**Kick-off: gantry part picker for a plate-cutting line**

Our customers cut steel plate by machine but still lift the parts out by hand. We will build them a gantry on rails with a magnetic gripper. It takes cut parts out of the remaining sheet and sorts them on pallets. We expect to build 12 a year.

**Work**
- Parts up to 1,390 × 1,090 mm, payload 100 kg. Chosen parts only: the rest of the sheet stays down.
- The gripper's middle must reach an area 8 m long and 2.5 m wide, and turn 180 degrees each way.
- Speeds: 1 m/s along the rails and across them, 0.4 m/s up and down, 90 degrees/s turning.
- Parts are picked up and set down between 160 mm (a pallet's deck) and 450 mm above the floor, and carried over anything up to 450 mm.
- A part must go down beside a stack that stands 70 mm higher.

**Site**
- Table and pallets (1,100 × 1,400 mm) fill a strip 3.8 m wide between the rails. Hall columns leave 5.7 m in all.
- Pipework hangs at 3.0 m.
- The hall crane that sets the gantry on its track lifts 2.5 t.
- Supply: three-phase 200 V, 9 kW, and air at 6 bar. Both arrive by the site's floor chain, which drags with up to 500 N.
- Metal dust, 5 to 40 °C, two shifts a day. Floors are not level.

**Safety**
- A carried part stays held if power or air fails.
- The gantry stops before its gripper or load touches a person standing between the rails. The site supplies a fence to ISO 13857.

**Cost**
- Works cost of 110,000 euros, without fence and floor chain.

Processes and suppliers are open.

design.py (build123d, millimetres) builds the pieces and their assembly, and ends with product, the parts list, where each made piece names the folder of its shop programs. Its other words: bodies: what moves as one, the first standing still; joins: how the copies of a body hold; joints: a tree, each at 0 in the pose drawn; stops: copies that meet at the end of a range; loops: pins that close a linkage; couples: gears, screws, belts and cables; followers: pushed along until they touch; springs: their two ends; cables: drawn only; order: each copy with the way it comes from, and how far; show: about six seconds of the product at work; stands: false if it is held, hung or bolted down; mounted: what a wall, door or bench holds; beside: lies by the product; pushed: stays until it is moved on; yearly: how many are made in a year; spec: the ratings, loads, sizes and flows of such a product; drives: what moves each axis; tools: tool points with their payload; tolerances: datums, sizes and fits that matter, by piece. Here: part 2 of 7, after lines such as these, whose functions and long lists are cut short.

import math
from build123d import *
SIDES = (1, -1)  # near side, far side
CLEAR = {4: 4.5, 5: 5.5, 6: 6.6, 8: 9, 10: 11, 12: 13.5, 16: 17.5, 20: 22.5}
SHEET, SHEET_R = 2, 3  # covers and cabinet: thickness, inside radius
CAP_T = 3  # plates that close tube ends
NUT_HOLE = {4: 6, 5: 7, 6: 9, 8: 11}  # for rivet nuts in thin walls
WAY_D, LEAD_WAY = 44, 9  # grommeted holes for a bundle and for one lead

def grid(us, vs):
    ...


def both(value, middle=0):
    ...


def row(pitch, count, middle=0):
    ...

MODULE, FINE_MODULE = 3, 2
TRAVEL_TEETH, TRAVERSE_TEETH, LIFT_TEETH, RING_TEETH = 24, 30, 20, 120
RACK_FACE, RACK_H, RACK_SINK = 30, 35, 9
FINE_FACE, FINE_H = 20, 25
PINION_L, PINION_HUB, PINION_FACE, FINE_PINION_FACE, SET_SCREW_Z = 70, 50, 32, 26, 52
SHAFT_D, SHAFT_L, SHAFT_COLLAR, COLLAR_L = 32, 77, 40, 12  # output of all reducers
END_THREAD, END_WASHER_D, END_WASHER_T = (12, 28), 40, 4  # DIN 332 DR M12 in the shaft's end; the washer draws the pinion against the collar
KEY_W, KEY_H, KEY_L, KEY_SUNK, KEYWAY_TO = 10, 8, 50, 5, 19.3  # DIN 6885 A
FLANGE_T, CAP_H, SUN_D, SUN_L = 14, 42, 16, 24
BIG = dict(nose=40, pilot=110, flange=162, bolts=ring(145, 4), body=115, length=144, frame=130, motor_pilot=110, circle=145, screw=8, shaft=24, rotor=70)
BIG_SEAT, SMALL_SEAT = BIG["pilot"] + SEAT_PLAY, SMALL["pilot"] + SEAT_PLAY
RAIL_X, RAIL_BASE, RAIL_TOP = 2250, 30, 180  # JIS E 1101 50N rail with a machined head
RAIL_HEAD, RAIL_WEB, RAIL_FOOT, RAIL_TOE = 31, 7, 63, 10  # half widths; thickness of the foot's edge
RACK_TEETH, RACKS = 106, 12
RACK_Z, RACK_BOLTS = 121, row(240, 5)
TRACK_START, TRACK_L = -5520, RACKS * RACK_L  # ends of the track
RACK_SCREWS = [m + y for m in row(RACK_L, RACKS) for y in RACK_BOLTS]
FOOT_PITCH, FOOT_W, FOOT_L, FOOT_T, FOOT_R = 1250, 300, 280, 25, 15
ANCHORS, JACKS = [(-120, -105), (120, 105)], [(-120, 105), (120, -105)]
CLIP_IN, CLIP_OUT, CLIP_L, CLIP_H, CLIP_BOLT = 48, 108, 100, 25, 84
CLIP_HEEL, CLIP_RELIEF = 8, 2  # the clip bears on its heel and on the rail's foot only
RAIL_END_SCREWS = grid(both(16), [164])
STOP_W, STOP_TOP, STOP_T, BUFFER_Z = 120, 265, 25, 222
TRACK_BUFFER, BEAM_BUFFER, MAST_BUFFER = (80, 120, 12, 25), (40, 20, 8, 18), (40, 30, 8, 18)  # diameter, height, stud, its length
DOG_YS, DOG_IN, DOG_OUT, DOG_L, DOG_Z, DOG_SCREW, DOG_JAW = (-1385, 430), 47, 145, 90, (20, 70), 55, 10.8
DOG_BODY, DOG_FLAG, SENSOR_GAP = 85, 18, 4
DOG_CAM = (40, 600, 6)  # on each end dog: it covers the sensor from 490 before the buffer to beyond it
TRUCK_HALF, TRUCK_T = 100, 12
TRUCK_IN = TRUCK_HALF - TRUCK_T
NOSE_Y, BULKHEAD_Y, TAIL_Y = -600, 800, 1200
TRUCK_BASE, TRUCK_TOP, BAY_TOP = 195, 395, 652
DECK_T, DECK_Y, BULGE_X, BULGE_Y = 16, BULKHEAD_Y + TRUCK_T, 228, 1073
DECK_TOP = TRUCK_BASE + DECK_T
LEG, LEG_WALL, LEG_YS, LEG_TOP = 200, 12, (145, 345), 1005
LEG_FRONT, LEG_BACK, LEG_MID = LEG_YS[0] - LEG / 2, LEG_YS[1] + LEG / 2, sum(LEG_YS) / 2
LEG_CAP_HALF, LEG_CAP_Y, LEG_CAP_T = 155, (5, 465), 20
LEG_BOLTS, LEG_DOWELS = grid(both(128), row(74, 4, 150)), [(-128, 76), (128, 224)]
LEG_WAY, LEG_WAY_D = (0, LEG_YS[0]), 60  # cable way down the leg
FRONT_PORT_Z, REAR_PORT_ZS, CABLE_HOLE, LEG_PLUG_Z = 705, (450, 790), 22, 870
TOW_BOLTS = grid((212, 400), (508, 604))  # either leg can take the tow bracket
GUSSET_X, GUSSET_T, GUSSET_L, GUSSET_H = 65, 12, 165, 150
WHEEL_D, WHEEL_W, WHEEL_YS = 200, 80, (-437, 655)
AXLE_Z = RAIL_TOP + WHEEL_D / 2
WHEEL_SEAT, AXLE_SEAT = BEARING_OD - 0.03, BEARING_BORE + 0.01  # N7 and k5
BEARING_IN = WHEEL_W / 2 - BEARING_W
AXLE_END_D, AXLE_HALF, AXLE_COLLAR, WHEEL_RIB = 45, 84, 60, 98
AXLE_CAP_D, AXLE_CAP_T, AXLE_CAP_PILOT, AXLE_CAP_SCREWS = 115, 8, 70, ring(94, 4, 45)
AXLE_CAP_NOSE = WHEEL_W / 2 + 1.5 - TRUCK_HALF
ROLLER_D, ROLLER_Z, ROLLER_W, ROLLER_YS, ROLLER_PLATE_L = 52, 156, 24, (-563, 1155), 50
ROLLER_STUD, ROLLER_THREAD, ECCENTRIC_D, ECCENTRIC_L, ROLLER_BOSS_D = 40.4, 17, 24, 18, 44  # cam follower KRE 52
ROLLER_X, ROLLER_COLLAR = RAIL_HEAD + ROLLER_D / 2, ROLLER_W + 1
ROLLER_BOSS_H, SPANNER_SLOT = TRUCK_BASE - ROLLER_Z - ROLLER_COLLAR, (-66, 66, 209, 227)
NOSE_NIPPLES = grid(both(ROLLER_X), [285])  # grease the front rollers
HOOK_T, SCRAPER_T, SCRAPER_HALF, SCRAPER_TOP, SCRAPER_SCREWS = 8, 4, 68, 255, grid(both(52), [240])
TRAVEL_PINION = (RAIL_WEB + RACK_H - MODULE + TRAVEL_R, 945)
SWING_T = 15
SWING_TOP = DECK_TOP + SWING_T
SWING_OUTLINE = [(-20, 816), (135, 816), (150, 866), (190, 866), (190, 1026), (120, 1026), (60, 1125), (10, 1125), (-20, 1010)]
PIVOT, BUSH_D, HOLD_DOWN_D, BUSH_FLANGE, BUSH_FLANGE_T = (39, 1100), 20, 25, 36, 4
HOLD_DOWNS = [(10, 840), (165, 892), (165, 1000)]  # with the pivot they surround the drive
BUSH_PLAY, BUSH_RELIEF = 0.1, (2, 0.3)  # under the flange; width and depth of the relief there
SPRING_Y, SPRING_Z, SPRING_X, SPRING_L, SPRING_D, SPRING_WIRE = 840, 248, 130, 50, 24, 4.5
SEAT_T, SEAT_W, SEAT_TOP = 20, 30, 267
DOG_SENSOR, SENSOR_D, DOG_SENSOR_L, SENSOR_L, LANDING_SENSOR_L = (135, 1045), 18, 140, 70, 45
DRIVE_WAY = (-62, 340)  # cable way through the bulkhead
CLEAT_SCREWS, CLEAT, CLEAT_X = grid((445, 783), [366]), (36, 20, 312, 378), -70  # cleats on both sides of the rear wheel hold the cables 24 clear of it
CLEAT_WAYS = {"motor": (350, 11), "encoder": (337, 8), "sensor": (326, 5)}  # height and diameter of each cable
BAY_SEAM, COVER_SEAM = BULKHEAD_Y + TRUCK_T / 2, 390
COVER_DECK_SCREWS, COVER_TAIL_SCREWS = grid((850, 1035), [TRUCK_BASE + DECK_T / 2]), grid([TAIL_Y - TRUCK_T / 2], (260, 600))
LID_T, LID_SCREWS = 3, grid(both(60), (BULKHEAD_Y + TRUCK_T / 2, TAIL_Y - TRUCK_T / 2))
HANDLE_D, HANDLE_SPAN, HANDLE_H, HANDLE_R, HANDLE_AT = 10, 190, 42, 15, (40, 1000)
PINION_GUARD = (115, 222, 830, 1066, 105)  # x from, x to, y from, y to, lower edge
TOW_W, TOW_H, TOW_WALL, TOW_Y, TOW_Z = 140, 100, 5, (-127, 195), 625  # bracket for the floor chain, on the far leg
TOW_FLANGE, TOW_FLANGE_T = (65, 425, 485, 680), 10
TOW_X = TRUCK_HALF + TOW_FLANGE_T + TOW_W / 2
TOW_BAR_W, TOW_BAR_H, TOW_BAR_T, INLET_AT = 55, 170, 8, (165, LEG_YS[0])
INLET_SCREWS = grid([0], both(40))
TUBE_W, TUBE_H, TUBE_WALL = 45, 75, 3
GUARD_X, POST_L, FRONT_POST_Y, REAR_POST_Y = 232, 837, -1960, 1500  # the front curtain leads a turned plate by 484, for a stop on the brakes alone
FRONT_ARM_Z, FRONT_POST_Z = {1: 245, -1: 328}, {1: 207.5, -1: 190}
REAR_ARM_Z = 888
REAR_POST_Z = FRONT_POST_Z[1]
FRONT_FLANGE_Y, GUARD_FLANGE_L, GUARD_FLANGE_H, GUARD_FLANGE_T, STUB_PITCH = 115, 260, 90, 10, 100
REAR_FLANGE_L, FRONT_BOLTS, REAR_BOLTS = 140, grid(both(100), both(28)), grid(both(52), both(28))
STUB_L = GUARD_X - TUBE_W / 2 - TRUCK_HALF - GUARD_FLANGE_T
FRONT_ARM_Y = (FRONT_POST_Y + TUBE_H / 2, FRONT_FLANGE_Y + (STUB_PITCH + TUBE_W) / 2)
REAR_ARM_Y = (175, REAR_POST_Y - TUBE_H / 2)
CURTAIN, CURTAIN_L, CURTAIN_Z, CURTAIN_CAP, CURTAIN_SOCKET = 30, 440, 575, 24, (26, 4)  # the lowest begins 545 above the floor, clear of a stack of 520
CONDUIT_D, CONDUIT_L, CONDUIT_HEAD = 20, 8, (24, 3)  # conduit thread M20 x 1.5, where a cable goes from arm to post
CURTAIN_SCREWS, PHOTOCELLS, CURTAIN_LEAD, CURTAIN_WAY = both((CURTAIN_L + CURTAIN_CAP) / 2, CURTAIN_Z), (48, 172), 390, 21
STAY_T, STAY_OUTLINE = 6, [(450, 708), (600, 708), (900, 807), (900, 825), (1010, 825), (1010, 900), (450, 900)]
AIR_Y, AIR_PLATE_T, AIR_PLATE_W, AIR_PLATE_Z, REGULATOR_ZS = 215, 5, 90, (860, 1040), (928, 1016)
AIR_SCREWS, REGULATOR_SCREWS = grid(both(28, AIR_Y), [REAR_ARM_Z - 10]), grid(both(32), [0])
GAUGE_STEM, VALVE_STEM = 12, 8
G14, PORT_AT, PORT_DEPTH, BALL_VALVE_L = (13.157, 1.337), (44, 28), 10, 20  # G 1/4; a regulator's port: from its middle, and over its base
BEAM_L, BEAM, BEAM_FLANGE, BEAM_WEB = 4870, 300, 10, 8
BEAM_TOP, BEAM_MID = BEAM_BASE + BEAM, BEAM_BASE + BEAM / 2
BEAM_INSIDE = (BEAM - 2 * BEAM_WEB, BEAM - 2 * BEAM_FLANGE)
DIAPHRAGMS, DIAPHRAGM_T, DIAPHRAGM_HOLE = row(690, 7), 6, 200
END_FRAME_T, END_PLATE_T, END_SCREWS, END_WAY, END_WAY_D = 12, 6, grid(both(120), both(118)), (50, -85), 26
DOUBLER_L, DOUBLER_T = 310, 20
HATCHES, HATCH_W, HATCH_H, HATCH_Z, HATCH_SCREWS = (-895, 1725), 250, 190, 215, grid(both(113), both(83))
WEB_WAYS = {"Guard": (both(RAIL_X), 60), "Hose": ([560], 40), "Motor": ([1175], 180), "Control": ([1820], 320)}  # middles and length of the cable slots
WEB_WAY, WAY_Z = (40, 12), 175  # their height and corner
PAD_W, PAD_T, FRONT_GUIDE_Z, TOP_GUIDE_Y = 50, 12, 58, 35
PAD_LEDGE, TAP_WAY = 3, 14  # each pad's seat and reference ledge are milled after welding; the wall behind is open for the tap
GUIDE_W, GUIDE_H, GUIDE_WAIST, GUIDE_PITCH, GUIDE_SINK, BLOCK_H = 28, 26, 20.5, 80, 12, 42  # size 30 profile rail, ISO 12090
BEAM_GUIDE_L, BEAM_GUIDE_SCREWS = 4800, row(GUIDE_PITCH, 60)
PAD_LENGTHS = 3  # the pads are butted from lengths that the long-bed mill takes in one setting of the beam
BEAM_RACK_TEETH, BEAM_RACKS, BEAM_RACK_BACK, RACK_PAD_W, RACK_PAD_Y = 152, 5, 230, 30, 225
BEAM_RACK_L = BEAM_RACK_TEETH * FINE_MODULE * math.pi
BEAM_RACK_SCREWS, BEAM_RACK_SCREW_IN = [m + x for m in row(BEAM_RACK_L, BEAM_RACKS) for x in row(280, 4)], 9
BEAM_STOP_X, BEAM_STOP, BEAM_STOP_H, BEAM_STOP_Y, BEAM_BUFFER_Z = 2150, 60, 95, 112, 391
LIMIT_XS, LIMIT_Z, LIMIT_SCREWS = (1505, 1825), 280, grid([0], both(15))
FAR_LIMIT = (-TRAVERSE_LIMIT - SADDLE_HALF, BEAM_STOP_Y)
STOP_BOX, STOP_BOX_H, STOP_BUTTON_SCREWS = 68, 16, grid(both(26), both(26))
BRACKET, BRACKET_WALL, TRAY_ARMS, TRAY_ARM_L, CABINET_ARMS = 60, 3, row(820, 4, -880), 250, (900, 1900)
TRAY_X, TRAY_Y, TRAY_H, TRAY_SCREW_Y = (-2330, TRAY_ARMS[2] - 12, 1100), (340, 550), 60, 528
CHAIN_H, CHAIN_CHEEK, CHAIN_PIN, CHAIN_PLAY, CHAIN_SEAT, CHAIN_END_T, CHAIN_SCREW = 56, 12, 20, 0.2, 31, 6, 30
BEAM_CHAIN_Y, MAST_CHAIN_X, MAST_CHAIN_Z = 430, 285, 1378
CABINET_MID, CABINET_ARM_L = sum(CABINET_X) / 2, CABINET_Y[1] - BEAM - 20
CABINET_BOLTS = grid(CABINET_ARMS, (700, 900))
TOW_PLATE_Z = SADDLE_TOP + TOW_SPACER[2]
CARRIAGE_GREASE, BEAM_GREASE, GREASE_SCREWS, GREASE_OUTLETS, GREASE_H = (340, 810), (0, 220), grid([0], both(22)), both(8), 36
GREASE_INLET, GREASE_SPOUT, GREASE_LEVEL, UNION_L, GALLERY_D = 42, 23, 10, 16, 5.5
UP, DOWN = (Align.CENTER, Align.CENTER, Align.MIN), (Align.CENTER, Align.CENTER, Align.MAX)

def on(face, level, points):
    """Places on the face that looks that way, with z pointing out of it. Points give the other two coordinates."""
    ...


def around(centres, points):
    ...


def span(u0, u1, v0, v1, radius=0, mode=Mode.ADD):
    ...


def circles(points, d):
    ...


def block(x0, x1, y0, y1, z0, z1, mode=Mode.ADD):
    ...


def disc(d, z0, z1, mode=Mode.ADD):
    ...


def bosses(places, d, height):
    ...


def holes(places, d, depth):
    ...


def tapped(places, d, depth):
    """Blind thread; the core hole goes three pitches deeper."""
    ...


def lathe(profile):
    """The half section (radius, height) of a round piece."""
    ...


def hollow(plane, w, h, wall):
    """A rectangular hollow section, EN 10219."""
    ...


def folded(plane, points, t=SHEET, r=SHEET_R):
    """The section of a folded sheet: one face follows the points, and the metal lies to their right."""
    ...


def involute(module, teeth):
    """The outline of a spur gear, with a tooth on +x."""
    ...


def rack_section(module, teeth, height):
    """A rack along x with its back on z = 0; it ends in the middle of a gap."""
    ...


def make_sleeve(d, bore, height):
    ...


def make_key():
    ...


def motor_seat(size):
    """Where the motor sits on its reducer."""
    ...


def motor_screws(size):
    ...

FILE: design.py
def make_reducer(size):
    seat, frame = motor_seat(size), size["frame"]
    with BuildPart() as part:
        disc(size["pilot"], -size["nose"], 0)
        chamfer(part.edges().sort_by(Axis.Z)[0], 1)
        disc(size["flange"], 0, FLANGE_T)
        if "knee" in size:
            block(*both(size["body"] / 2), *both(size["body"] / 2), FLANGE_T, FLANGE_T + size["body"])
        with Locations(seat):
            Cylinder(size["body"] / 2 - 2 * ("knee" in size), size["length"] - FLANGE_T, align=DOWN)
            Box(frame, frame, 28, align=DOWN)
        if "knee" in size:
            disc(SHAFT_COLLAR + 0.2, -size["nose"], size["knee"] + 22, Mode.SUBTRACT)
        holes([seat], SHAFT_COLLAR + 0.2, size["length"] + (0 if "knee" in size else size["nose"]))
        holes([seat], size["motor_pilot"], 5)
        holes([seat * p for p in on("+z", 0, motor_screws(size))], size["screw"], 20)
        holes(on("+z", FLANGE_T, size["bolts"]), CLEAR[8], FLANGE_T)
    return part.part


def make_reducer_output(size):  # origin at the end of the reducer's nose
    with BuildPart() as part:
        disc(SHAFT_D, -SHAFT_L, 0)
        chamfer(part.edges().sort_by(Axis.Z)[0], 1)
        disc(SHAFT_COLLAR, -COLLAR_L, size["nose"] + (size["knee"] + 21 if "knee" in size else size["length"] - 61.2))
        if "knee" not in size:  # the sun runs inside the planet carrier
            holes(on("+z", size["nose"] + size["length"] - 61.2, [(0, 0)]), SUN_D + 0.4, SUN_L)
        add(make_key(), mode=Mode.SUBTRACT)
        holes(on("-z", -SHAFT_L, [(0, 0)]), *END_THREAD)
    return part.part


def motor_key(size, start, mode=Mode.ADD):
    block(0, size["shaft"] / 2 + 3, *both(size["shaft"] / 6), -50, start, mode)


def make_reducer_input(size):  # keyed hub and sun; origin at the motor's face
    with BuildPart() as part:
        disc(SHAFT_COLLAR, 20.2 - size["length"] if "knee" in size else -61, -5)
        if "knee" not in size:
            disc(SUN_D, -61 - SUN_L, -61)
        disc(size["shaft"], -50, 0, Mode.SUBTRACT)
        motor_key(size, 0, Mode.SUBTRACT)
    return part.part


def make_motor_stator(size, length, stack):
    half = size["frame"] / 2
    with BuildPart() as part:
        with BuildSketch():
            Rectangle(2 * half, 2 * half)
            chamfer(vertices(), 0.1 * half)
            circles(motor_screws(size), CLEAR[size["screw"]])
        extrude(amount=12)
        with BuildSketch(Plane.XY.offset(12)):
            Rectangle(2 * half, 2 * half)
            chamfer(vertices(), 0.64 * half)
        extrude(amount=length - 12)
        disc(size["motor_pilot"], -4, 0)
        block(half, half + 22, -16, 16, length - 50, length - 18)  # keyed socket for power and brake
        disc(size["shaft"] + 0.1, -4, length - 4, Mode.SUBTRACT)
        disc(size["rotor"] + 1, 24, 26 + stack, Mode.SUBTRACT)
    return part.part


def make_motor_rotor(size, length, stack):
    with BuildPart() as part:
        disc(size["shaft"], -50, length - 5)
        disc(size["rotor"], 25, 25 + stack)
        motor_key(size, -12)
    return part.part


def make_encoder(size):
    half = min(size["frame"] / 2 - 3, 42)
    with BuildPart() as part:
        with BuildSketch():
            Rectangle(2 * half, 2 * half)
            chamfer(vertices(), 0.55 * half)
        extrude(amount=CAP_H)
        chamfer(part.edges().group_by(Axis.Z)[-1], 6)
        bosses(on("+x", half, [(0, 18)]), 20, 16)  # keyed socket
    return part.part


def make_pinion(module, teeth, face):
    with BuildPart() as part:
        extrude(involute(module, teeth), amount=face, dir=(0, 0, 1))
        revolve(lathe([(0, face), (PINION_HUB / 2, face), (PINION_HUB / 2, PINION_L - 1), (PINION_HUB / 2 - 1, PINION_L), (0, PINION_L)]), Axis.Z)
        revolve(lathe([(0, 0), (SHAFT_D / 2, 0), (SHAFT_D / 2, PINION_L - 1), (SHAFT_D / 2 + 1, PINION_L), (0, PINION_L)]), Axis.Z, mode=Mode.SUBTRACT)
        block(0, KEYWAY_TO, *both(KEY_W / 2), 0, PINION_L, Mode.SUBTRACT)
        holes(on("+x", PINION_HUB / 2, [(0, SET_SCREW_Z)]), 6, PINION_HUB / 2 - SHAFT_D / 2)
    return part.part


def make_end_washer():  # origin on its outer face; its spigot enters the pinion and stays 1 off the shaft
    r, spigot, hole, sink = END_WASHER_D / 2, SHAFT_D / 2 - 0.1, CLEAR[END_THREAD[0]] / 2, 1.12 * END_THREAD[0]
    with BuildPart() as part:
        revolve(lathe([(sink, 0), (r, 0), (r, -END_WASHER_T), (spigot, -END_WASHER_T), (spigot, 0.5 - 2 * END_WASHER_T), (spigot - 0.5, -2 * END_WASHER_T), (hole, -2 * END_WASHER_T), (hole, hole - sink)]), Axis.Z)
    return part.part


def make_travel_pinion():  # turns the head too
    return make_pinion(MODULE, TRAVEL_TEETH, PINION_FACE)


def make_traverse_pinion():
    return make_pinion(FINE_MODULE, TRAVERSE_TEETH, FINE_PINION_FACE)


def make_lift_pinion():
    return make_pinion(MODULE, LIFT_TEETH, PINION_FACE)


# ======== Track

def make_rail():
    flank = [(RAIL_FOOT, RAIL_BASE), (RAIL_FOOT, RAIL_BASE + RAIL_TOE), (46, RAIL_BASE + RAIL_TOE), (14, 54), (RAIL_WEB, 66), (RAIL_WEB, 142), (RAIL_HEAD, 148), (RAIL_HEAD, RAIL_TOP - 3), (RAIL_HEAD - 3, RAIL_TOP)]
    with BuildPart() as part:
        with BuildSketch(Plane.XZ):
            Polygon(*flank, *((-x, z) for x, z in flank[::-1]), align=None)
        extrude(amount=TRACK_L / 2, both=True)
        holes(on("+x", RAIL_WEB, grid(RACK_SCREWS, [RACK_Z])), CLEAR[8] + 1, 2 * RAIL_WEB)
        holes(on("+y", TRACK_L / 2, RAIL_END_SCREWS) + on("-y", -TRACK_L / 2, RAIL_END_SCREWS), 12, 28)
    return part.part


def make_travel_rack():  # twelve lengths, butted with a gauge and drawn as one
    with BuildPart() as part:
        extrude(rack_section(MODULE, RACKS * RACK_TEETH, RACK_H).moved(Pos(0, -RACK_FACE / 2)), amount=RACK_FACE, dir=(0, 1, 0), clean=False)
        holes(on("-z", 0, grid(RACK_SCREWS, [0])), 8, 20)
    return part.part


def foot_outline():
    with BuildSketch() as outline:
        RectangleRounded(FOOT_W, FOOT_L, FOOT_R)
        circles(ANCHORS, 21)
        circles(JACKS, 16)
    return outline.sketch


def make_foot_plate():  # levelled on its bolts, then grouted
    with BuildPart() as part:
        extrude(foot_outline(), amount=-FOOT_T)
        holes(on("+z", 0, grid(both(CLIP_BOLT), [0])), 12, FOOT_T)
    return part.part


def make_grout():  # carries the plate over its whole face
    with BuildPart() as part:
        extrude(foot_outline(), amount=RAIL_BASE - FOOT_T)
    return part.part


def make_rail_clip():
    with BuildPart() as part:
        block(CLIP_IN, CLIP_OUT, *both(CLIP_L / 2), 0, CLIP_H)
        block(CLIP_IN, RAIL_FOOT + 0.5, *both(CLIP_L / 2), 0, RAIL_TOE, Mode.SUBTRACT)
        block(CLIP_IN, CLIP_OUT - CLIP_HEEL, *both(CLIP_L / 2), 0, CLIP_RELIEF, Mode.SUBTRACT)
        holes(on("+z", CLIP_H, [(CLIP_BOLT, 0)]), CLEAR[12] + 1, CLIP_H)
    return part.part


def make_track_stop():
    with BuildPart() as part:
        with BuildSketch(Plane.XZ):
            span(*both(STOP_W / 2), RAIL_BASE, STOP_TOP, 10)
            circles(RAIL_END_SCREWS, CLEAR[12])
            circles([(0, BUFFER_Z)], TRACK_BUFFER[2])
        extrude(amount=STOP_T)
    return part.part


def make_limit_dog():
    with BuildPart() as part:
        block(DOG_IN, DOG_OUT, *both(DOG_L / 2), *DOG_Z)
        block(DOG_IN, RAIL_FOOT, *both(DOG_L / 2), RAIL_BASE, RAIL_BASE + DOG_JAW, Mode.SUBTRACT)
        block(DOG_BODY, DOG_OUT, *both(DOG_L / 2), DOG_Z[0], DOG_Z[1] - DOG_FLAG, Mode.SUBTRACT)
        holes(on("+z", DOG_Z[1], [(DOG_SCREW, 0)]), 8, DOG_Z[1] - RAIL_BASE - DOG_JAW)
    return part.part


def make_dog_cam():
    with BuildPart() as part:
        Box(*DOG_CAM, align=UP)
    return part.part


# ======== Trucks. Flat plates lie about their middle plane, and serve both sides.

def truck_side(end):
    with BuildSketch(Plane.YZ) as side:
        Polygon((NOSE_Y, TRUCK_BASE), (end, TRUCK_BASE), (end, BAY_TOP), (LEG_BACK, BAY_TOP), (LEG_BACK, TRUCK_TOP), (NOSE_Y, TRUCK_TOP), align=None)
        circles(grid(WHEEL_YS, [AXLE_Z]), AXLE_CAP_PILOT + 0.4)
        circles(around(grid(WHEEL_YS, [AXLE_Z]), AXLE_CAP_SCREWS), 8)
    return side.sketch


def make_truck_inner_side():
    with BuildPart() as part:
        extrude(truck_side(BAY_SEAM), amount=TRUCK_T / 2, both=True)
        holes(on("+x", TRUCK_T / 2, CLEAT_SCREWS), CLEAR[6], TRUCK_T)
    return part.part


def make_bay_side():
    with BuildPart() as part:
        with BuildSketch(Plane.YZ):
            span(BAY_SEAM, TAIL_Y, TRUCK_BASE, BAY_TOP)
        extrude(amount=TRUCK_T / 2, both=True)
    return part.part


def make_cable_cleat():
    w, length, z0, z1 = CLEAT
    with BuildPart() as part:
        block(-TRUCK_IN, w - TRUCK_IN, *both(length / 2), z0, z1)
        for z, d in CLEAT_WAYS.values():
            holes(on("+y", length / 2, [(CLEAT_X, z)]), d, length)
        holes(on("-x", -TRUCK_IN, [(0, CLEAT_SCREWS[0][1])]), 6, 16)
    return part.part


def make_truck_outer_side():
    with BuildPart() as part:
        extrude(truck_side(DECK_Y), amount=TRUCK_T / 2, both=True)
        holes(on("+x", TRUCK_T / 2, around(grid([FRONT_FLANGE_Y], FRONT_ARM_Z.values()), FRONT_BOLTS)), 12, TRUCK_T)
    return part.part


def make_truck_top():
    with BuildPart() as part:
        with BuildSketch():
            span(*both(TRUCK_IN), NOSE_Y + TRUCK_T, BULKHEAD_Y)
            circles([LEG_WAY], LEG_WAY_D)
        extrude(amount=TRUCK_T / 2, both=True)
    return part.part


def make_nose_plate():
    with BuildPart() as part:
        with BuildSketch(Plane.XZ):
            span(*both(TRUCK_IN), TRUCK_BASE, TRUCK_TOP)
            span(*SPANNER_SLOT, 6, Mode.SUBTRACT)  # to the roller nuts, behind the hook
            circles(SCRAPER_SCREWS + NOSE_NIPPLES, 8)
        extrude(amount=TRUCK_T / 2, both=True)
    return part.part


def lid_threads():
    return on("+z", BAY_TOP, sorted({(x, 0) for x, _ in LID_SCREWS}))


def make_bulkhead():
    with BuildPart() as part:
        with BuildSketch(Plane.XZ):
            span(*both(TRUCK_IN), TRUCK_BASE, BAY_TOP)
            circles([DRIVE_WAY], WAY_D)
        extrude(amount=TRUCK_T / 2, both=True)
        tapped(lid_threads(), 6, 12)
    return part.part


def make_tail_plate():
    with BuildPart() as part:
        with BuildSketch(Plane.XZ):
            span(-TRUCK_IN, TRUCK_HALF, TRUCK_BASE, BAY_TOP)
            circles(SCRAPER_SCREWS, 8)
        extrude(amount=TRUCK_T / 2, both=True)
        tapped(lid_threads(), 6, 12)
        tapped(on("+x", TRUCK_HALF, [(0, z) for _, z in COVER_TAIL_SCREWS]), 6, 12)
    return part.part


def make_drive_deck():
    with BuildPart() as part:
        with BuildSketch():
            span(-TRUCK_IN, BULGE_X, DECK_Y, BULGE_Y, 0)
            fillet(vertices().group_by(Axis.X)[-1], 6)
            span(-TRUCK_IN, TRUCK_HALF, DECK_Y, TAIL_Y - TRUCK_T)
            circles([TRAVEL_PINION], BIG["pilot"] + 10)
            circles([PIVOT, *HOLD_DOWNS], 12)
            circles(grid(both(ROLLER_X), ROLLER_YS[1:]), ECCENTRIC_D)
            circles([DOG_SENSOR], SENSOR_D)
        extrude(amount=DECK_T / 2, both=True)
        tapped(on("+x", BULGE_X, [(y, 0) for y, _ in COVER_DECK_SCREWS]), 6, 12)
    return part.part


def make_roller_plate():
    with BuildPart() as part:
        with BuildSketch():
            Rectangle(2 * TRUCK_IN, ROLLER_PLATE_L)
            circles(grid(both(ROLLER_X), [0]), ECCENTRIC_D)
        extrude(amount=DECK_T)
    return part.part


def make_roller_boss():
    return make_sleeve(ROLLER_BOSS_D, ECCENTRIC_D, ROLLER_BOSS_H)


def leg_tube(s, y, bolts, ports, port_d):
    outside = lambda points: on("+x" if s > 0 else "-x", s * LEG / 2, [(u - y, z - TRUCK_TOP) for u, z in points if abs(u - y) < LEG / 2])
    with BuildPart() as part:
        extrude(hollow(Plane.XY, LEG, LEG, LEG_WALL), amount=LEG_TOP - TRUCK_TOP)
        holes(outside(bolts), 12, LEG_WALL)
        holes(outside(grid([y], ports)), port_d, LEG_WALL)
        holes(on("-x" if s > 0 else "+x", -s * LEG / 2, [(0, LEG_PLUG_Z - TRUCK_TOP)]), 12, LEG_WALL)  # for a lifting eye
    return part.part


def make_near_front_leg(s=1):
    return leg_tube(s, LEG_YS[0], TOW_BOLTS, [FRONT_PORT_Z], WAY_D)


def make_far_front_leg():
    return make_near_front_leg(-1)


def make_near_rear_leg(s=1):
    return leg_tube(s, LEG_YS[1], TOW_BOLTS + around([(LEG_YS[1], REAR_ARM_Z)], REAR_BOLTS), REAR_PORT_ZS, CABLE_HOLE)


def make_far_rear_leg():
    return make_near_rear_leg(-1)


def make_leg_cap():
    with BuildPart() as part:
        with BuildSketch():
            span(*both(LEG_CAP_HALF), *LEG_CAP_Y, 5)
            circles(LEG_BOLTS, CLEAR[20])
            circles(LEG_DOWELS, 16)
            circles(grid([0], LEG_YS), LEG_WAY_D)
        extrude(amount=LEG_CAP_T)
    return part.part


def make_gusset():
    with BuildPart() as part:
        with BuildSketch(Plane.YZ):
            Polygon((-15, 0), (-GUSSET_L, 0), (-GUSSET_L, 15), (-65, GUSSET_H), (0, GUSSET_H), (0, 15), align=None)
        extrude(amount=GUSSET_T / 2, both=True)
    return part.part


def make_wheel():
    r, w, seat = WHEEL_D / 2, WHEEL_W / 2, WHEEL_SEAT / 2
    half = [(WHEEL_RIB / 2, BEARING_IN), (seat, BEARING_IN), (seat, w - 1), (seat + 1, w), (r - 2, w), (r, w - 2)]
    with BuildPart() as part:
        revolve(lathe(half + [(x, -z) for x, z in half[::-1]]), Axis.Z)
    return part.part


def make_axle():  # the outer end is screwed to its cap, the inner end floats
    seat, end, w = AXLE_SEAT / 2, AXLE_END_D / 2 - 0.02, WHEEL_W / 2
    half = lambda z: [(AXLE_COLLAR / 2, BEARING_IN), (seat, BEARING_IN), (seat, w - 2), (seat - 1, w - 1), (end, w - 1), (end, z - 1), (end - 1, z), (0, z)]
    with BuildPart() as part:
        revolve(lathe(half(AXLE_HALF) + [(x, -z) for x, z in half(AXLE_HALF - 1)[::-1]]), Axis.Z)
        tapped(on("+z", AXLE_HALF, [(0, 0)]), 12, 24)
    return part.part


def make_axle_cap():  # origin on the truck's outer face
    nose, floor, bore, pilot = AXLE_CAP_NOSE, AXLE_HALF - TRUCK_HALF, AXLE_END_D / 2, AXLE_CAP_PILOT / 2
    with BuildPart() as part:
        revolve(lathe([(CLEAR[12] / 2, AXLE_CAP_T), (AXLE_CAP_D / 2 - 1, AXLE_CAP_T), (AXLE_CAP_D / 2, AXLE_CAP_T - 1), (AXLE_CAP_D / 2, 0), (pilot, 0), (pilot, nose + 4),
                       (pilot - 4, nose), (bore + 1, nose), (bore, nose + 1), (bore, floor), (CLEAR[12] / 2, floor)]), Axis.Z)
        holes(on("+z", AXLE_CAP_T, AXLE_CAP_SCREWS), CLEAR[8], AXLE_CAP_T)
    return part.part


def make_roller_stud():  # turned in its reamed bore to set the roller, then drawn up by its nut; the eccentric is drawn centred
    r, collar, end = ECCENTRIC_D / 2 - 0.01, ROLLER_COLLAR + ECCENTRIC_L, ROLLER_COLLAR + ROLLER_STUD
    with BuildPart() as part:
        revolve(lathe([(0, -2), (18, -2), (18, 0), (14, 0), (14, ROLLER_W), (18, ROLLER_W), (18, ROLLER_COLLAR), (r, ROLLER_COLLAR), (r, collar), (10, collar), (10, end), (0, end)]), Axis.Z)
        with BuildSketch(Plane.XY.offset(-2)):
            RegularPolygon(4, 6, major_radius=False)
        extrude(amount=8, mode=Mode.SUBTRACT)
    return part.part


def make_roller_ring():
    with BuildPart() as part:
        disc(ROLLER_D, 0.1, ROLLER_W - 0.1)
        chamfer(part.edges().filter_by(GeomType.CIRCLE), 1)
        disc(28.05, 0, ROLLER_W, Mode.SUBTRACT)
    return part.part


def make_rail_hook():  # keeps the truck from lifting
    with BuildPart() as part:
        with BuildSketch(Plane.XZ):
            span(*both(SCRAPER_HALF), RAIL_TOP + 4, SCRAPER_TOP)
            span(-SCRAPER_HALF, -RAIL_HEAD - 6, 128, SCRAPER_TOP)
            fillet(vertices(), 3)
            Polygon((-40, 128), (-19, 128), (-19, 143), (-RAIL_HEAD, 146), (-40, 146), align=None)
            circles(SCRAPER_SCREWS, CLEAR[8])
        extrude(amount=HOOK_T / 2, both=True)
    return part.part


def make_scraper():
    with BuildPart() as part:
        with BuildSketch(Plane.XZ):
            span(*both(SCRAPER_HALF), 146, SCRAPER_TOP, 4)
            span(*both(RAIL_HEAD + 3), 140, RAIL_TOP + 0.4, 2, Mode.SUBTRACT)
            with Locations(*SCRAPER_SCREWS):
                SlotOverall(15, CLEAR[8], rotation=90, mode=Mode.SUBTRACT)
        extrude(amount=SCRAPER_T / 2, both=True)
    return part.part


def make_swing_plate():
    with BuildPart() as part:
        with BuildSketch():
            Polygon(*SWING_OUTLINE, align=None)
            fillet(vertices(), 8)
            circles([TRAVEL_PINION], BIG_SEAT)
            circles(around([TRAVEL_PINION], BIG["bolts"]), 8)
            circles([PIVOT], BUSH_D)
            circles(HOLD_DOWNS, HOLD_DOWN_D)
        extrude(amount=SWING_T / 2, both=True)
    return part.part


def make_pivot_bush():
    r, height, (wide, deep) = BUSH_D / 2 - 0.025, SWING_T + BUSH_PLAY, BUSH_RELIEF
    with BuildPart() as part:
        revolve(lathe([(CLEAR[12] / 2, 0), (r - 0.5, 0), (r, 0.5), (r, height - wide), (r - deep, height - wide), (r - deep, height),
                       (BUSH_FLANGE / 2, height), (BUSH_FLANGE / 2, height + BUSH_FLANGE_T), (CLEAR[12] / 2, height + BUSH_FLANGE_T)]), Axis.Z)
    return part.part


def make_spring_seat():
    with BuildPart() as part:
        block(-SEAT_T, 0, *both(SEAT_W / 2), SWING_TOP - SPRING_Z, SEAT_TOP - SPRING_Z)
        holes(on("+x", 0, [(0, 0)]), 10, SEAT_T)
    return part.part


def make_spring_post():
    with BuildPart() as part:
        block(0, SEAT_T, *both(SEAT_W / 2), DECK_TOP - SPRING_Z, SEAT_TOP - SPRING_Z)
        holes(on("-x", 0, [(0, 0)]), CLEAR[12], SEAT_T)
    return part.part


def make_mesh_spring():
    with BuildPart() as part:
        disc(SPRING_D, 0, SPRING_L)
        disc(SPRING_D - 2 * SPRING_WIRE, 0, SPRING_L, Mode.SUBTRACT)
    return part.part


def drive_cover(start, z0, z1):
    with BuildPart() as part:
        extrude(folded(Plane.XY.offset(z0), [(start, DECK_Y), (BULGE_X, DECK_Y), (BULGE_X, BULGE_Y), (TRUCK_HALF, BULGE_Y), (TRUCK_HALF, TAIL_Y + 4)]), amount=z1 - z0, dir=(0, 0, 1))
        holes(on("+x", BULGE_X + SHEET, COVER_DECK_SCREWS) + on("+x", TRUCK_HALF + SHEET, COVER_TAIL_SCREWS), CLEAR[6], SHEET)
    return part.part


def mirrored(piece, plane=Plane.YZ):
    with BuildPart() as part:
        add(piece)
        mirror(about=plane, mode=Mode.REPLACE)
    return part.part


def make_near_drive_cover():
    return drive_cover(TRUCK_HALF + 2, TRUCK_BASE, COVER_SEAM)


def make_far_drive_cover():
    return mirrored(make_near_drive_cover())


def make_near_drive_hood():  # lifts off with the lid, and leaves an air slit beside the truck
    return drive_cover(TRUCK_HALF + 38, COVER_SEAM + 1, BAY_TOP)


def make_far_drive_hood():
    return mirrored(make_near_drive_hood())


def make_drive_lid():
    with BuildPart() as part:
        with BuildSketch():
            span(-TRUCK_HALF, TRUCK_HALF + SHEET, LEG_BACK + 2, TAIL_Y)
            span(0, BULGE_X + SHEET, DECK_Y - SHEET, BULGE_Y + SHEET)
            fillet(vertices(), 4)
            circles(LID_SCREWS, CLEAR[6])
            circles(grid(both(HANDLE_SPAN / 2, HANDLE_AT[0]), HANDLE_AT[1:]), CLEAR[5])
        extrude(amount=LID_T / 2, both=True)
    return part.part


def make_handle():
    with BuildPart() as part:
        with BuildLine(Plane.XZ) as path:
            FilletPolyline((-HANDLE_SPAN / 2, 0), (-HANDLE_SPAN / 2, HANDLE_H), (HANDLE_SPAN / 2, HANDLE_H), (HANDLE_SPAN / 2, 0), radius=HANDLE_R)
        with BuildSketch(Plane((-HANDLE_SPAN / 2, 0, 0))):
            Circle(HANDLE_D / 2)
        sweep(path=path.line)
        holes(on("-z", 0, grid(both(HANDLE_SPAN / 2), [0])), 5, 12)
    return part.part


def make_pinion_guard():
    x0, x1, y0, y1, base = PINION_GUARD
    half = (y1 - y0) / 2
    with BuildPart() as part:
        extrude(folded(Plane.XY, [(x0, -half), (x1, -half), (x1, half), (x0, half)], LID_T, 4), amount=TRUCK_BASE - base, dir=(0, 0, 1))
    return part.part


def make_tow_tube():
    with BuildPart() as part:
        extrude(hollow(Plane.XZ, TOW_W, TOW_H, TOW_WALL), amount=TOW_Y[1] - TOW_Y[0], dir=(0, 1, 0))
        holes(on("+z", TOW_H / 2, around([(TOW_X - INLET_AT[0], INLET_AT[1] - TOW_Y[0])], INLET_SCREWS)), 5, TOW_WALL)
    return part.part


def make_tow_flange():
    with BuildPart() as part:
        with BuildSketch(Plane.YZ):
            span(*TOW_FLANGE, 5)
            circles(TOW_BOLTS, CLEAR[12])
        extrude(amount=TOW_FLANGE_T / 2, both=True)
    return part.part


def make_tow_cap():
    with BuildPart() as part:
        with BuildSketch(Plane.XZ):
            RectangleRounded(TOW_W, TOW_H, 2 * TOW_WALL)
        extrude(amount=CAP_T)
    return part.part


def make_tow_bar():
    with BuildPart() as part:
        with BuildSketch(Plane.XZ):
            span(*both(TOW_BAR_W / 2), 0, TOW_BAR_H)
            circles(grid([0], (25, TOW_BAR_H - 30)), CLEAR[10])
        extrude(amount=TOW_BAR_T)
    return part.part


def make_inlet():
    with BuildPart() as part:
        block(-22, 22, -48, 48, 0, 5)
        block(-22, 22, -32, 32, 5, 55)
        bosses(on("-x", -22, [(0, 30)]) + on("+x", 22, [(0, 30)]), 44, 15)
        holes(on("+z", 5, INLET_SCREWS), CLEAR[5], 5)
    return part.part


def make_proximity_sensor(length):
    with BuildPart() as part:
        disc(SENSOR_D, 0, length)
        chamfer(part.edges().filter_by(GeomType.CIRCLE), 1)
    return part.part


def make_grease_nipple():  # DIN 71412 on a long M8 stem
    with BuildPart() as part:
        with BuildSketch():
            RegularPolygon(7, 6, major_radius=False)
        extrude(amount=18)
        revolve(lathe([(0, -10), (4, -10), (4, 22), (2.4, 25), (3.25, 28), (2, 31), (0, 31)]), Axis.Z)
    return part.part


def make_grease_union():
    with BuildPart() as part:
        with BuildSketch():
            RegularPolygon(5, 6, major_radius=False)
        extrude(amount=UNION_L)
        disc(8, -8, 0)
    return part.part


def make_grease_distributor():
    with BuildPart() as part:
        block(-15, 15, -30, 30, 0, 20)
        bosses(on("+z", 20, grid([0], GREASE_OUTLETS)), 8, GREASE_H - 20)
        holes(on("+z", 20, GREASE_SCREWS), CLEAR[6], 20)
        holes(on("+x", 15, [(0, GREASE_LEVEL)]), 8, 12)
    return part.part


def make_block_distributor():  # one outlet for each guide block of an axis
    with BuildPart() as part:
        block(-15, 15, -30, GREASE_INLET, 0, 20)
        bosses(on("+x", 15, grid(GREASE_OUTLETS, [GREASE_LEVEL])) + on("-x", -15, grid(GREASE_OUTLETS, [GREASE_LEVEL])), 8, GREASE_SPOUT - 15)
        holes(on("+z", 20, GREASE_SCREWS), CLEAR[6], 20)
        holes(on("+y", GREASE_INLET, [(0, GREASE_LEVEL)]), 8, 12)
    return part.part


# ======== Guards

def guard_post(arm_heights):
    with BuildPart() as part:
        extrude(hollow(Plane.XY, TUBE_W, TUBE_H, TUBE_WALL), amount=POST_L)
        holes(on("-y", -TUBE_H / 2, grid([0], CURTAIN_SCREWS)), NUT_HOLE[5], TUBE_WALL)
        holes(on("-y", -TUBE_H / 2, grid([0], PHOTOCELLS)), SENSOR_D, TUBE_WALL)
        holes(on("-y", -TUBE_H / 2, [(0, CURTAIN_LEAD)]), CURTAIN_WAY, TUBE_WALL)
        holes(on("+y", TUBE_H / 2, grid([0], arm_heights)), CONDUIT_D, TUBE_WALL)  # cable way into the arm
    return part.part


def make_front_post():
    return guard_post([FRONT_ARM_Z[s] - FRONT_POST_Z[s] for s in SIDES])


def make_rear_post():
    return guard_post([REAR_ARM_Z - REAR_POST_Z])


def make_front_arm():
    with BuildPart() as part:
        extrude(hollow(Plane.XZ, TUBE_W, TUBE_H, TUBE_WALL), amount=FRONT_ARM_Y[1] - FRONT_ARM_Y[0], dir=(0, 1, 0))
    return part.part


def make_rear_arm():
    with BuildPart() as part:
        extrude(hollow(Plane.XZ, TUBE_W, TUBE_H, TUBE_WALL), amount=REAR_ARM_Y[1] - REAR_ARM_Y[0], dir=(0, 1, 0))
        holes(on("+x", TUBE_W / 2, [(y - REAR_ARM_Y[0], z - REAR_ARM_Z) for y, z in AIR_SCREWS]), NUT_HOLE[6], TUBE_WALL)
    return part.part


def make_arm_stay():
    with BuildPart() as part:
        with BuildSketch(Plane.YZ):
            Polygon(*STAY_OUTLINE, align=None)
            fillet(vertices(), 4)
        extrude(amount=STAY_T / 2, both=True)
    return part.part


def make_guard_stub():
    with BuildPart() as part:
        extrude(hollow(Plane.YZ, TUBE_W, TUBE_H, TUBE_WALL), amount=STUB_L / 2, both=True)
        holes(on("-z", -TUBE_H / 2, [(0, 0)]), 7, TUBE_WALL)  # vent and drain
    return part.part


def guard_flange(length, bolts):
    with BuildPart() as part:
        with BuildSketch(Plane.YZ):
            RectangleRounded(length, GUARD_FLANGE_H, 5)
            circles(bolts, CLEAR[12] + 1)
        extrude(amount=GUARD_FLANGE_T / 2, both=True)
    return part.part


def make_front_flange():
    return guard_flange(GUARD_FLANGE_L, FRONT_BOLTS)


def make_rear_flange():
    return guard_flange(REAR_FLANGE_L, REAR_BOLTS)


def make_tube_cap():
    with BuildPart() as part:
        with BuildSketch():
            RectangleRounded(TUBE_W, TUBE_H, 2 * TUBE_WALL)
        extrude(amount=CAP_T)
    return part.part


def make_post_sole():
    with BuildPart() as part:
        add(make_tube_cap())
        disc(12, 0, CAP_T, Mode.SUBTRACT)
    return part.part


def make_drain_plug():
    with BuildPart() as part:
        with BuildSketch():
            RegularPolygon(8.5, 6, major_radius=False)
        extrude(amount=8)
        disc(12, -8, 22)
    return part.part


def make_arm_cap():
    with BuildPart() as part:
        add(make_tube_cap())
        disc(CABLE_HOLE + 4, 0, CAP_T, Mode.SUBTRACT)
    return part.part


def make_light_curtain(s=-1):  # its lens looks across the span, toward s x
    with BuildPart() as part:
        with BuildSketch(Plane.XY.offset(-CURTAIN_L / 2)):
            span(*both(CURTAIN / 2), -CURTAIN, 0, 4)
        extrude(amount=CURTAIN_L)
        block(s * (CURTAIN / 2 - 1), s * CURTAIN / 2, *both(8, -CURTAIN / 2), *both(CURTAIN_L / 2 - 5), Mode.SUBTRACT)
        holes(on("+y", 0, [(0, CURTAIN_LEAD - CURTAIN_Z)]), *CURTAIN_SOCKET)  # socket for its lead
    return part.part


def make_curtain_receiver():
    return make_light_curtain(1)


def make_curtain_cap():
    with BuildPart() as part:
        block(*both(CURTAIN / 2 + 1), -CURTAIN - 1, 0, *both(CURTAIN_CAP / 2))
        fillet(part.edges().filter_by(Axis.Z), 4)
        holes(on("-y", -CURTAIN - 1, [(0, 0)]), CLEAR[5], CURTAIN + 1)
        holes(on("-y", -CURTAIN - 1, [(0, 0)]), 10, CURTAIN - 9)
    return part.part


def make_photocell():
    with BuildPart() as part:
        with BuildSketch():
            RegularPolygon(12, 6, major_radius=False)
        extrude(amount=5)
        disc(SENSOR_D, -25, 12)
    return part.part


def make_conduit_bush():
    with BuildPart() as part:
        disc(CONDUIT_HEAD[0], 0, CONDUIT_HEAD[1])
        disc(CONDUIT_D, -CONDUIT_L, 0)
        disc(CONDUIT_D - 5, -CONDUIT_L, CONDUIT_HEAD[1], Mode.SUBTRACT)
        fillet(part.edges().filter_by(GeomType.CIRCLE).group_by(SortBy.RADIUS)[0], 1.5)
    return part.part


def make_conduit_plug():  # shuts the cable way that the post of the other side uses
    head, h = CONDUIT_HEAD
    with BuildPart() as part:
        disc(head, 0, h)
        disc(CONDUIT_D, -CONDUIT_L, 0)
        block(*both(head / 2), -1, 1, h - 1.5, h, Mode.SUBTRACT)
    return part.part


def make_air_plate():
    with BuildPart() as part:
        with BuildSketch(Plane.YZ):
            span(*both(AIR_PLATE_W / 2, AIR_Y), *AIR_PLATE_Z, 6)
            circles(AIR_SCREWS, CLEAR[6])
            circles(around(grid([AIR_Y], REGULATOR_ZS), REGULATOR_SCREWS), 5)
        extrude(amount=AIR_PLATE_T)
    return part.part


def make_regulator():  # stands on z = 0; its ports look along y
    with BuildPart() as part:
        block(-40, 40, -12, 12, 0, 6)
        block(-24, 24, -26, 26, 0, 46)
        disc(36, 46, 70)
        bosses(on("+y", 26, [(0, PORT_AT[1])]) + on("-y", -26, [(0, PORT_AT[1])]), 24, PORT_AT[0] - 26)
        holes(on("+y", PORT_AT[0], [(0, PORT_AT[1])]), G14[0], PORT_DEPTH + 2)
        holes(on("+z", 6, REGULATOR_SCREWS), CLEAR[5], 6)
    return part.part


def make_regulator_knob():
    with BuildPart() as part:
        revolve(lathe([(0, 70), (18, 70), (18, 50), (24, 50), (24, 75), (19, 80), (19, 99), (16, 102), (GAUGE_STEM / 2, 102), (GAUGE_STEM / 2, 94), (0, 94)]), Axis.Z)
    return part.part


def make_gauge():  # sits in the end of the knob
    with BuildPart() as part:
        disc(32, 102, 110)
        chamfer(part.edges().sort_by(Axis.Z)[-1], 1)
        disc(GAUGE_STEM, 94, 102)
    return part.part


def make_ball_valve():  # angle pattern: in from below, out toward -x
    with BuildPart() as part:
        disc(G14[0], -PORT_DEPTH, 0)
        with BuildSketch():
            RegularPolygon(11, 6, major_radius=False)
        extrude(amount=BALL_VALVE_L + 11)
        bosses(on("-x", 0, [(0, BALL_VALVE_L)]), 18, 26)
        disc(VALVE_STEM, BALL_VALVE_L + 11, BALL_VALVE_L + 20)
    return part.part

def make_valve_handle():
    with BuildPart() as part:
        disc(12, BALL_VALVE_L + 11, BALL_VALVE_L + 15)
        with BuildSketch(Plane.XY.offset(BALL_VALVE_L + 15)):
            span(-60, 9, -9, 9, 6)
            circles([(-20, 0)], 7)  # for a padlock
        extrude(amount=5)
        disc(VALVE_STEM, BALL_VALVE_L, BALL_VALVE_L + 20, Mode.SUBTRACT)
    return part.part


# ======== Beam: a box welded from plate

def make_beam_top():
    with BuildPart() as part:
        with BuildSketch():
            span(*both(BEAM_L / 2), 0, BEAM)
            circles([FAR_LIMIT], SENSOR_D)
            circles(grid(BEAM_GUIDE_SCREWS, [TOP_GUIDE_Y]) + beam_rack_screws(), TAP_WAY)
        extrude(amount=BEAM_FLANGE)
    return part.part


def make_beam_bottom():
    with BuildPart() as part:
        with BuildSketch():
            span(*both(BEAM_L / 2), 0, BEAM)
            circles(around(grid(both(RAIL_X), [0]), LEG_BOLTS), CLEAR[20])
            circles(around(grid(both(RAIL_X), [0]), LEG_DOWELS), 16)
            circles(around(grid(both(RAIL_X), [0]), [LEG_WAY]), LEG_WAY_D)
        extrude(amount=BEAM_FLANGE)
    return part.part


def make_front_web():
    with BuildPart() as part:
        with BuildSketch(Plane.XZ):
            span(*both(BEAM_L / 2), *both(BEAM_INSIDE[1] / 2, BEAM_MID))
            with Locations(*grid(HATCHES, [HATCH_Z])):
                RectangleRounded(HATCH_W - 60, HATCH_H - 60, 30, mode=Mode.SUBTRACT)
            circles(around(grid(HATCHES, [HATCH_Z]), HATCH_SCREWS), 5)
            circles(grid(BEAM_GUIDE_SCREWS, [FRONT_GUIDE_Z]), TAP_WAY)
        extrude(amount=-BEAM_WEB)
    return part.part


def make_rear_web():
    with BuildPart() as part:
        with BuildSketch(Plane.XZ):
            span(*both(BEAM_L / 2), *both(BEAM_INSIDE[1] / 2, BEAM_MID))
            for middles, length in WEB_WAYS.values():
                with Locations(*grid(middles, [WAY_Z])):
                    RectangleRounded(length, *WEB_WAY, mode=Mode.SUBTRACT)
            circles(around(grid(LIMIT_XS, [LIMIT_Z]), LIMIT_SCREWS), 5)
        extrude(amount=BEAM_WEB)
    return part.part


def make_diaphragm():
    with BuildPart() as part:
        with BuildSketch(Plane.YZ):
            Rectangle(*BEAM_INSIDE)
            chamfer(vertices(), 15)
            Circle(DIAPHRAGM_HOLE / 2, mode=Mode.SUBTRACT)
        extrude(amount=DIAPHRAGM_T / 2, both=True)
    return part.part


def make_end_frame():
    with BuildPart() as part:
        with BuildSketch(Plane.YZ):
            Rectangle(*BEAM_INSIDE)
            RectangleRounded(210, 220, 20, mode=Mode.SUBTRACT)
            circles(END_SCREWS, 6)
        extrude(amount=END_FRAME_T / 2, both=True)
    return part.part


def make_end_plate():
    with BuildPart() as part:
        with BuildSketch(Plane.YZ):
            RectangleRounded(BEAM, BEAM, 3)
            circles(END_SCREWS, CLEAR[6])
            circles(STOP_BUTTON_SCREWS, 4)
            circles([(0, 0)], 15)
            circles([END_WAY], END_WAY_D)
        extrude(amount=END_PLATE_T / 2, both=True)
    return part.part


def make_doubler():  # takes the threads of the leg bolts
    with BuildPart() as part:
        with BuildSketch():
            span(*both(DOUBLER_L / 2), BEAM_WEB + 8, BEAM - BEAM_WEB - 8)
            circles(LEG_BOLTS, 20)
            circles([LEG_WAY], LEG_WAY_D)
        extrude(amount=DOUBLER_T)
    return part.part


def make_hatch():
    with BuildPart() as part:
        with BuildSketch(Plane.XZ):
            RectangleRounded(HATCH_W, HATCH_H, 4)
            circles(HATCH_SCREWS, CLEAR[5])
        extrude(amount=SHEET)
    return part.part


def bar(length, width, screws, d, ledge):
    """A pad whose seat ends at y = ledge against a reference ledge."""
    with BuildPart() as part:
        Box(length, width, PAD_T, align=UP)
        block(*both(length / 2), ledge, math.copysign(width / 2, ledge), PAD_T, PAD_T + PAD_LEDGE)
        holes(on("+z", PAD_T, screws), d, PAD_T)
    return part.part


def make_beam_guide_pad():
    return bar(BEAM_GUIDE_L / PAD_LENGTHS, PAD_W, grid(row(GUIDE_PITCH, len(BEAM_GUIDE_SCREWS) // PAD_LENGTHS), [0]), 8, -GUIDE_W / 2)


def beam_rack_screws():
    return grid(BEAM_RACK_SCREWS, [BEAM_RACK_BACK - BEAM_RACK_SCREW_IN])


def make_rack_pad():  # one under each length of rack
    return bar(int(BEAM_RACK_L), RACK_PAD_W, [(x, y - RACK_PAD_Y) for x, y in beam_rack_screws() if abs(x) < BEAM_RACK_L / 2], 6, BEAM_RACK_BACK - RACK_PAD_Y)


def make_traverse_rack():  # five lengths, butted with a gauge and drawn as one
    with BuildPart() as part:
        extrude(rack_section(FINE_MODULE, BEAM_RACKS * BEAM_RACK_TEETH, FINE_H).moved(Pos(0, -FINE_FACE / 2)), amount=FINE_FACE, dir=(0, 1, 0), clean=False)
        places = on("+y", FINE_FACE / 2, grid(BEAM_RACK_SCREWS, [BEAM_RACK_SCREW_IN]))
        with Locations(*places):
            CounterBoreHole(3.5, 5.5, RACK_SINK, FINE_FACE)
    return part.part


def make_beam_stop():
    with BuildPart() as part:
        block(0, BEAM_STOP, *both(BEAM_STOP / 2), 0, BEAM_STOP_H)
        tapped(on("-x", 0, [(0, BEAM_BUFFER_Z - BEAM_TOP)]), BEAM_BUFFER[2], 22)
    return part.part


def make_limit_switch():
    with BuildPart() as part:
        block(-15, 15, 0, 26, -30, 105)
        bosses(on("+z", 105, [(0, 13)]), 24, TOW_PLATE_Z - 4 - LIMIT_Z - 105)  # senses the tow plate
        holes(on("+y", 26, LIMIT_SCREWS), CLEAR[5], 26)
    return part.part


def make_stop_box():  # with a guard on two sides
    with BuildPart() as part:
        with BuildSketch():
            RectangleRounded(STOP_BOX, STOP_BOX, 6)
        extrude(amount=STOP_BOX_H)
        for y in both(29):
            block(-16, 16, y - 4, y + 4, STOP_BOX_H, 52)
        holes(on("+z", STOP_BOX_H, STOP_BUTTON_SCREWS), CLEAR[4], STOP_BOX_H)
        holes(on("+z", STOP_BOX_H, STOP_BUTTON_SCREWS), 8, STOP_BOX_H - 10)
    return part.part


def make_stop_button():
    with BuildPart() as part:
        revolve(lathe([(0, 0), (12, 0), (12, 14), (20, 18), (20, 26), (14, 31), (0, 32)]), Axis.Z)
    return part.part


def make_tray_arm():
    with BuildPart() as part:
        extrude(hollow(Plane.XZ, BRACKET, BRACKET, BRACKET_WALL), amount=TRAY_ARM_L, dir=(0, 1, 0))
        holes(on("+z", BRACKET / 2, [(0, TRAY_SCREW_Y - BEAM)]), NUT_HOLE[6], BRACKET_WALL)
        holes(on("+z", BRACKET / 2, grid([0], both(CHAIN_SCREW, BEAM_CHAIN_Y - BEAM))), NUT_HOLE[6], BRACKET_WALL)
    return part.part


def make_cabinet_arm():
    with BuildPart() as part:
        extrude(hollow(Plane.XZ, BRACKET, BRACKET, BRACKET_WALL), amount=CABINET_ARM_L, dir=(0, 1, 0))
        holes(on("+z", BRACKET / 2, [(0, TRAY_SCREW_Y - BEAM)]), NUT_HOLE[6], BRACKET_WALL)
        holes(on("+z", BRACKET / 2, sorted({(0, y - BEAM) for _, y in CABINET_BOLTS})), NUT_HOLE[8], BRACKET_WALL)
    return part.part


def make_bracket_cap():
    with BuildPart() as part:
        with BuildSketch():
            RectangleRounded(BRACKET, BRACKET, 2 * BRACKET_WALL)
        extrude(amount=CAP_T)
    return part.part


def chain_tray(x0, x1):
    screws = grid([*TRAY_ARMS, CABINET_ARMS[0]], [TRAY_SCREW_Y]) + grid(TRAY_ARMS[-1:], both(CHAIN_SCREW, BEAM_CHAIN_Y))
    with BuildPart() as part:
        walls = [(TRAY_Y[0] + SHEET, TRAY_H), (TRAY_Y[0] + SHEET, SHEET), (TRAY_Y[1] - SHEET, SHEET), (TRAY_Y[1] - SHEET, TRAY_H)]
        extrude(folded(Plane.YZ.offset(x0), walls), amount=x1 - x0 - 1, dir=(1, 0, 0))
        holes(on("+z", SHEET, [(x, y) for x, y in screws if x0 < x < x1]), CLEAR[6] + 1, SHEET)
    return part.part


def make_far_tray():
    return chain_tray(*TRAY_X[:2])


def make_near_tray():
    return chain_tray(*TRAY_X[1:])


def make_chain_link(chain, pin=True, eye=True):
    """A link of an energy chain: pins on the x axis, eyes one pitch along y, the loop's inside toward +z. An end link lacks one of the two."""
    pitch, half, r, leaf = chain["pitch"], chain["width"] / 2, CHAIN_H / 2, CHAIN_CHEEK / 2
    with BuildPart() as part:
        with BuildSketch(Plane.YZ.offset(half - CHAIN_CHEEK)):
            span(r / 2, pitch - r / 2, -r, r)
            circles([(0, 0), (pitch, 0)], CHAIN_H + 3 * CHAIN_PLAY)
        extrude(amount=CHAIN_CHEEK)
        if pin:
            with BuildSketch(Plane.YZ.offset(half - CHAIN_CHEEK)):
                Circle(r)
                span(0, pitch / 2, -r, r)
            extrude(amount=leaf)
            bosses(on("+x", half - leaf, [(0, 0)]), CHAIN_PIN, leaf)
        if eye:
            with BuildSketch(Plane.YZ.offset(half)):
                with Locations((pitch, 0)):
                    Circle(r)
                span(pitch / 2, pitch, -r, r)
                circles([(pitch, 0)], CHAIN_PIN + CHAIN_PLAY)
            extrude(amount=CHAIN_PLAY - leaf)
        mirror(about=Plane.YZ)
        if pin and eye:
            for z in both(r - 4):
                block(*both(half - leaf), *both(11, pitch / 2), z - 3, z + 3)  # crossbars
        else:
            block(*both(half - leaf), *both(pitch / 2 - r / 2 - 2, pitch / 2), -CHAIN_SEAT, CHAIN_END_T - CHAIN_SEAT)
            holes(chain_screws(chain), CLEAR[6], CHAIN_END_T)
    return part.part


def chain_screws(chain):
    return on("+z", CHAIN_END_T - CHAIN_SEAT, grid(both(CHAIN_SCREW), [chain["pitch"] / 2]))


def chain_links(chain, shift=0):
    """Each link's pin (y, z) and heading, with the moving end shifted along y. The pins lie on two straights and a half circle."""
    r, pitch = chain["radius"], chain["pitch"]
    bend = chain["fixed"] * pitch + shift / 2

    def spot(s):
        turn = min(max((s - bend) / r, 0), math.pi)
        return min(s, bend) + r * math.sin(turn) - max(s - bend - math.pi * r, 0), r - r * math.cos(turn)

    for _ in range(6):
        s, pins = 0, [spot(0)]
        for _ in range(chain["fixed"] + chain["bend"] + chain["moving"]):
            for _ in range(6):
                s += pitch - math.dist(spot(s), pins[-1])
            pins.append(spot(s))
        bend += (shift - chain["lead"] - pins[-1][0]) / 2
    return [(a, math.degrees(math.atan2(abs(b[1] - a[1]), b[0] - a[0]))) for a, b in zip(pins, pins[1:])]
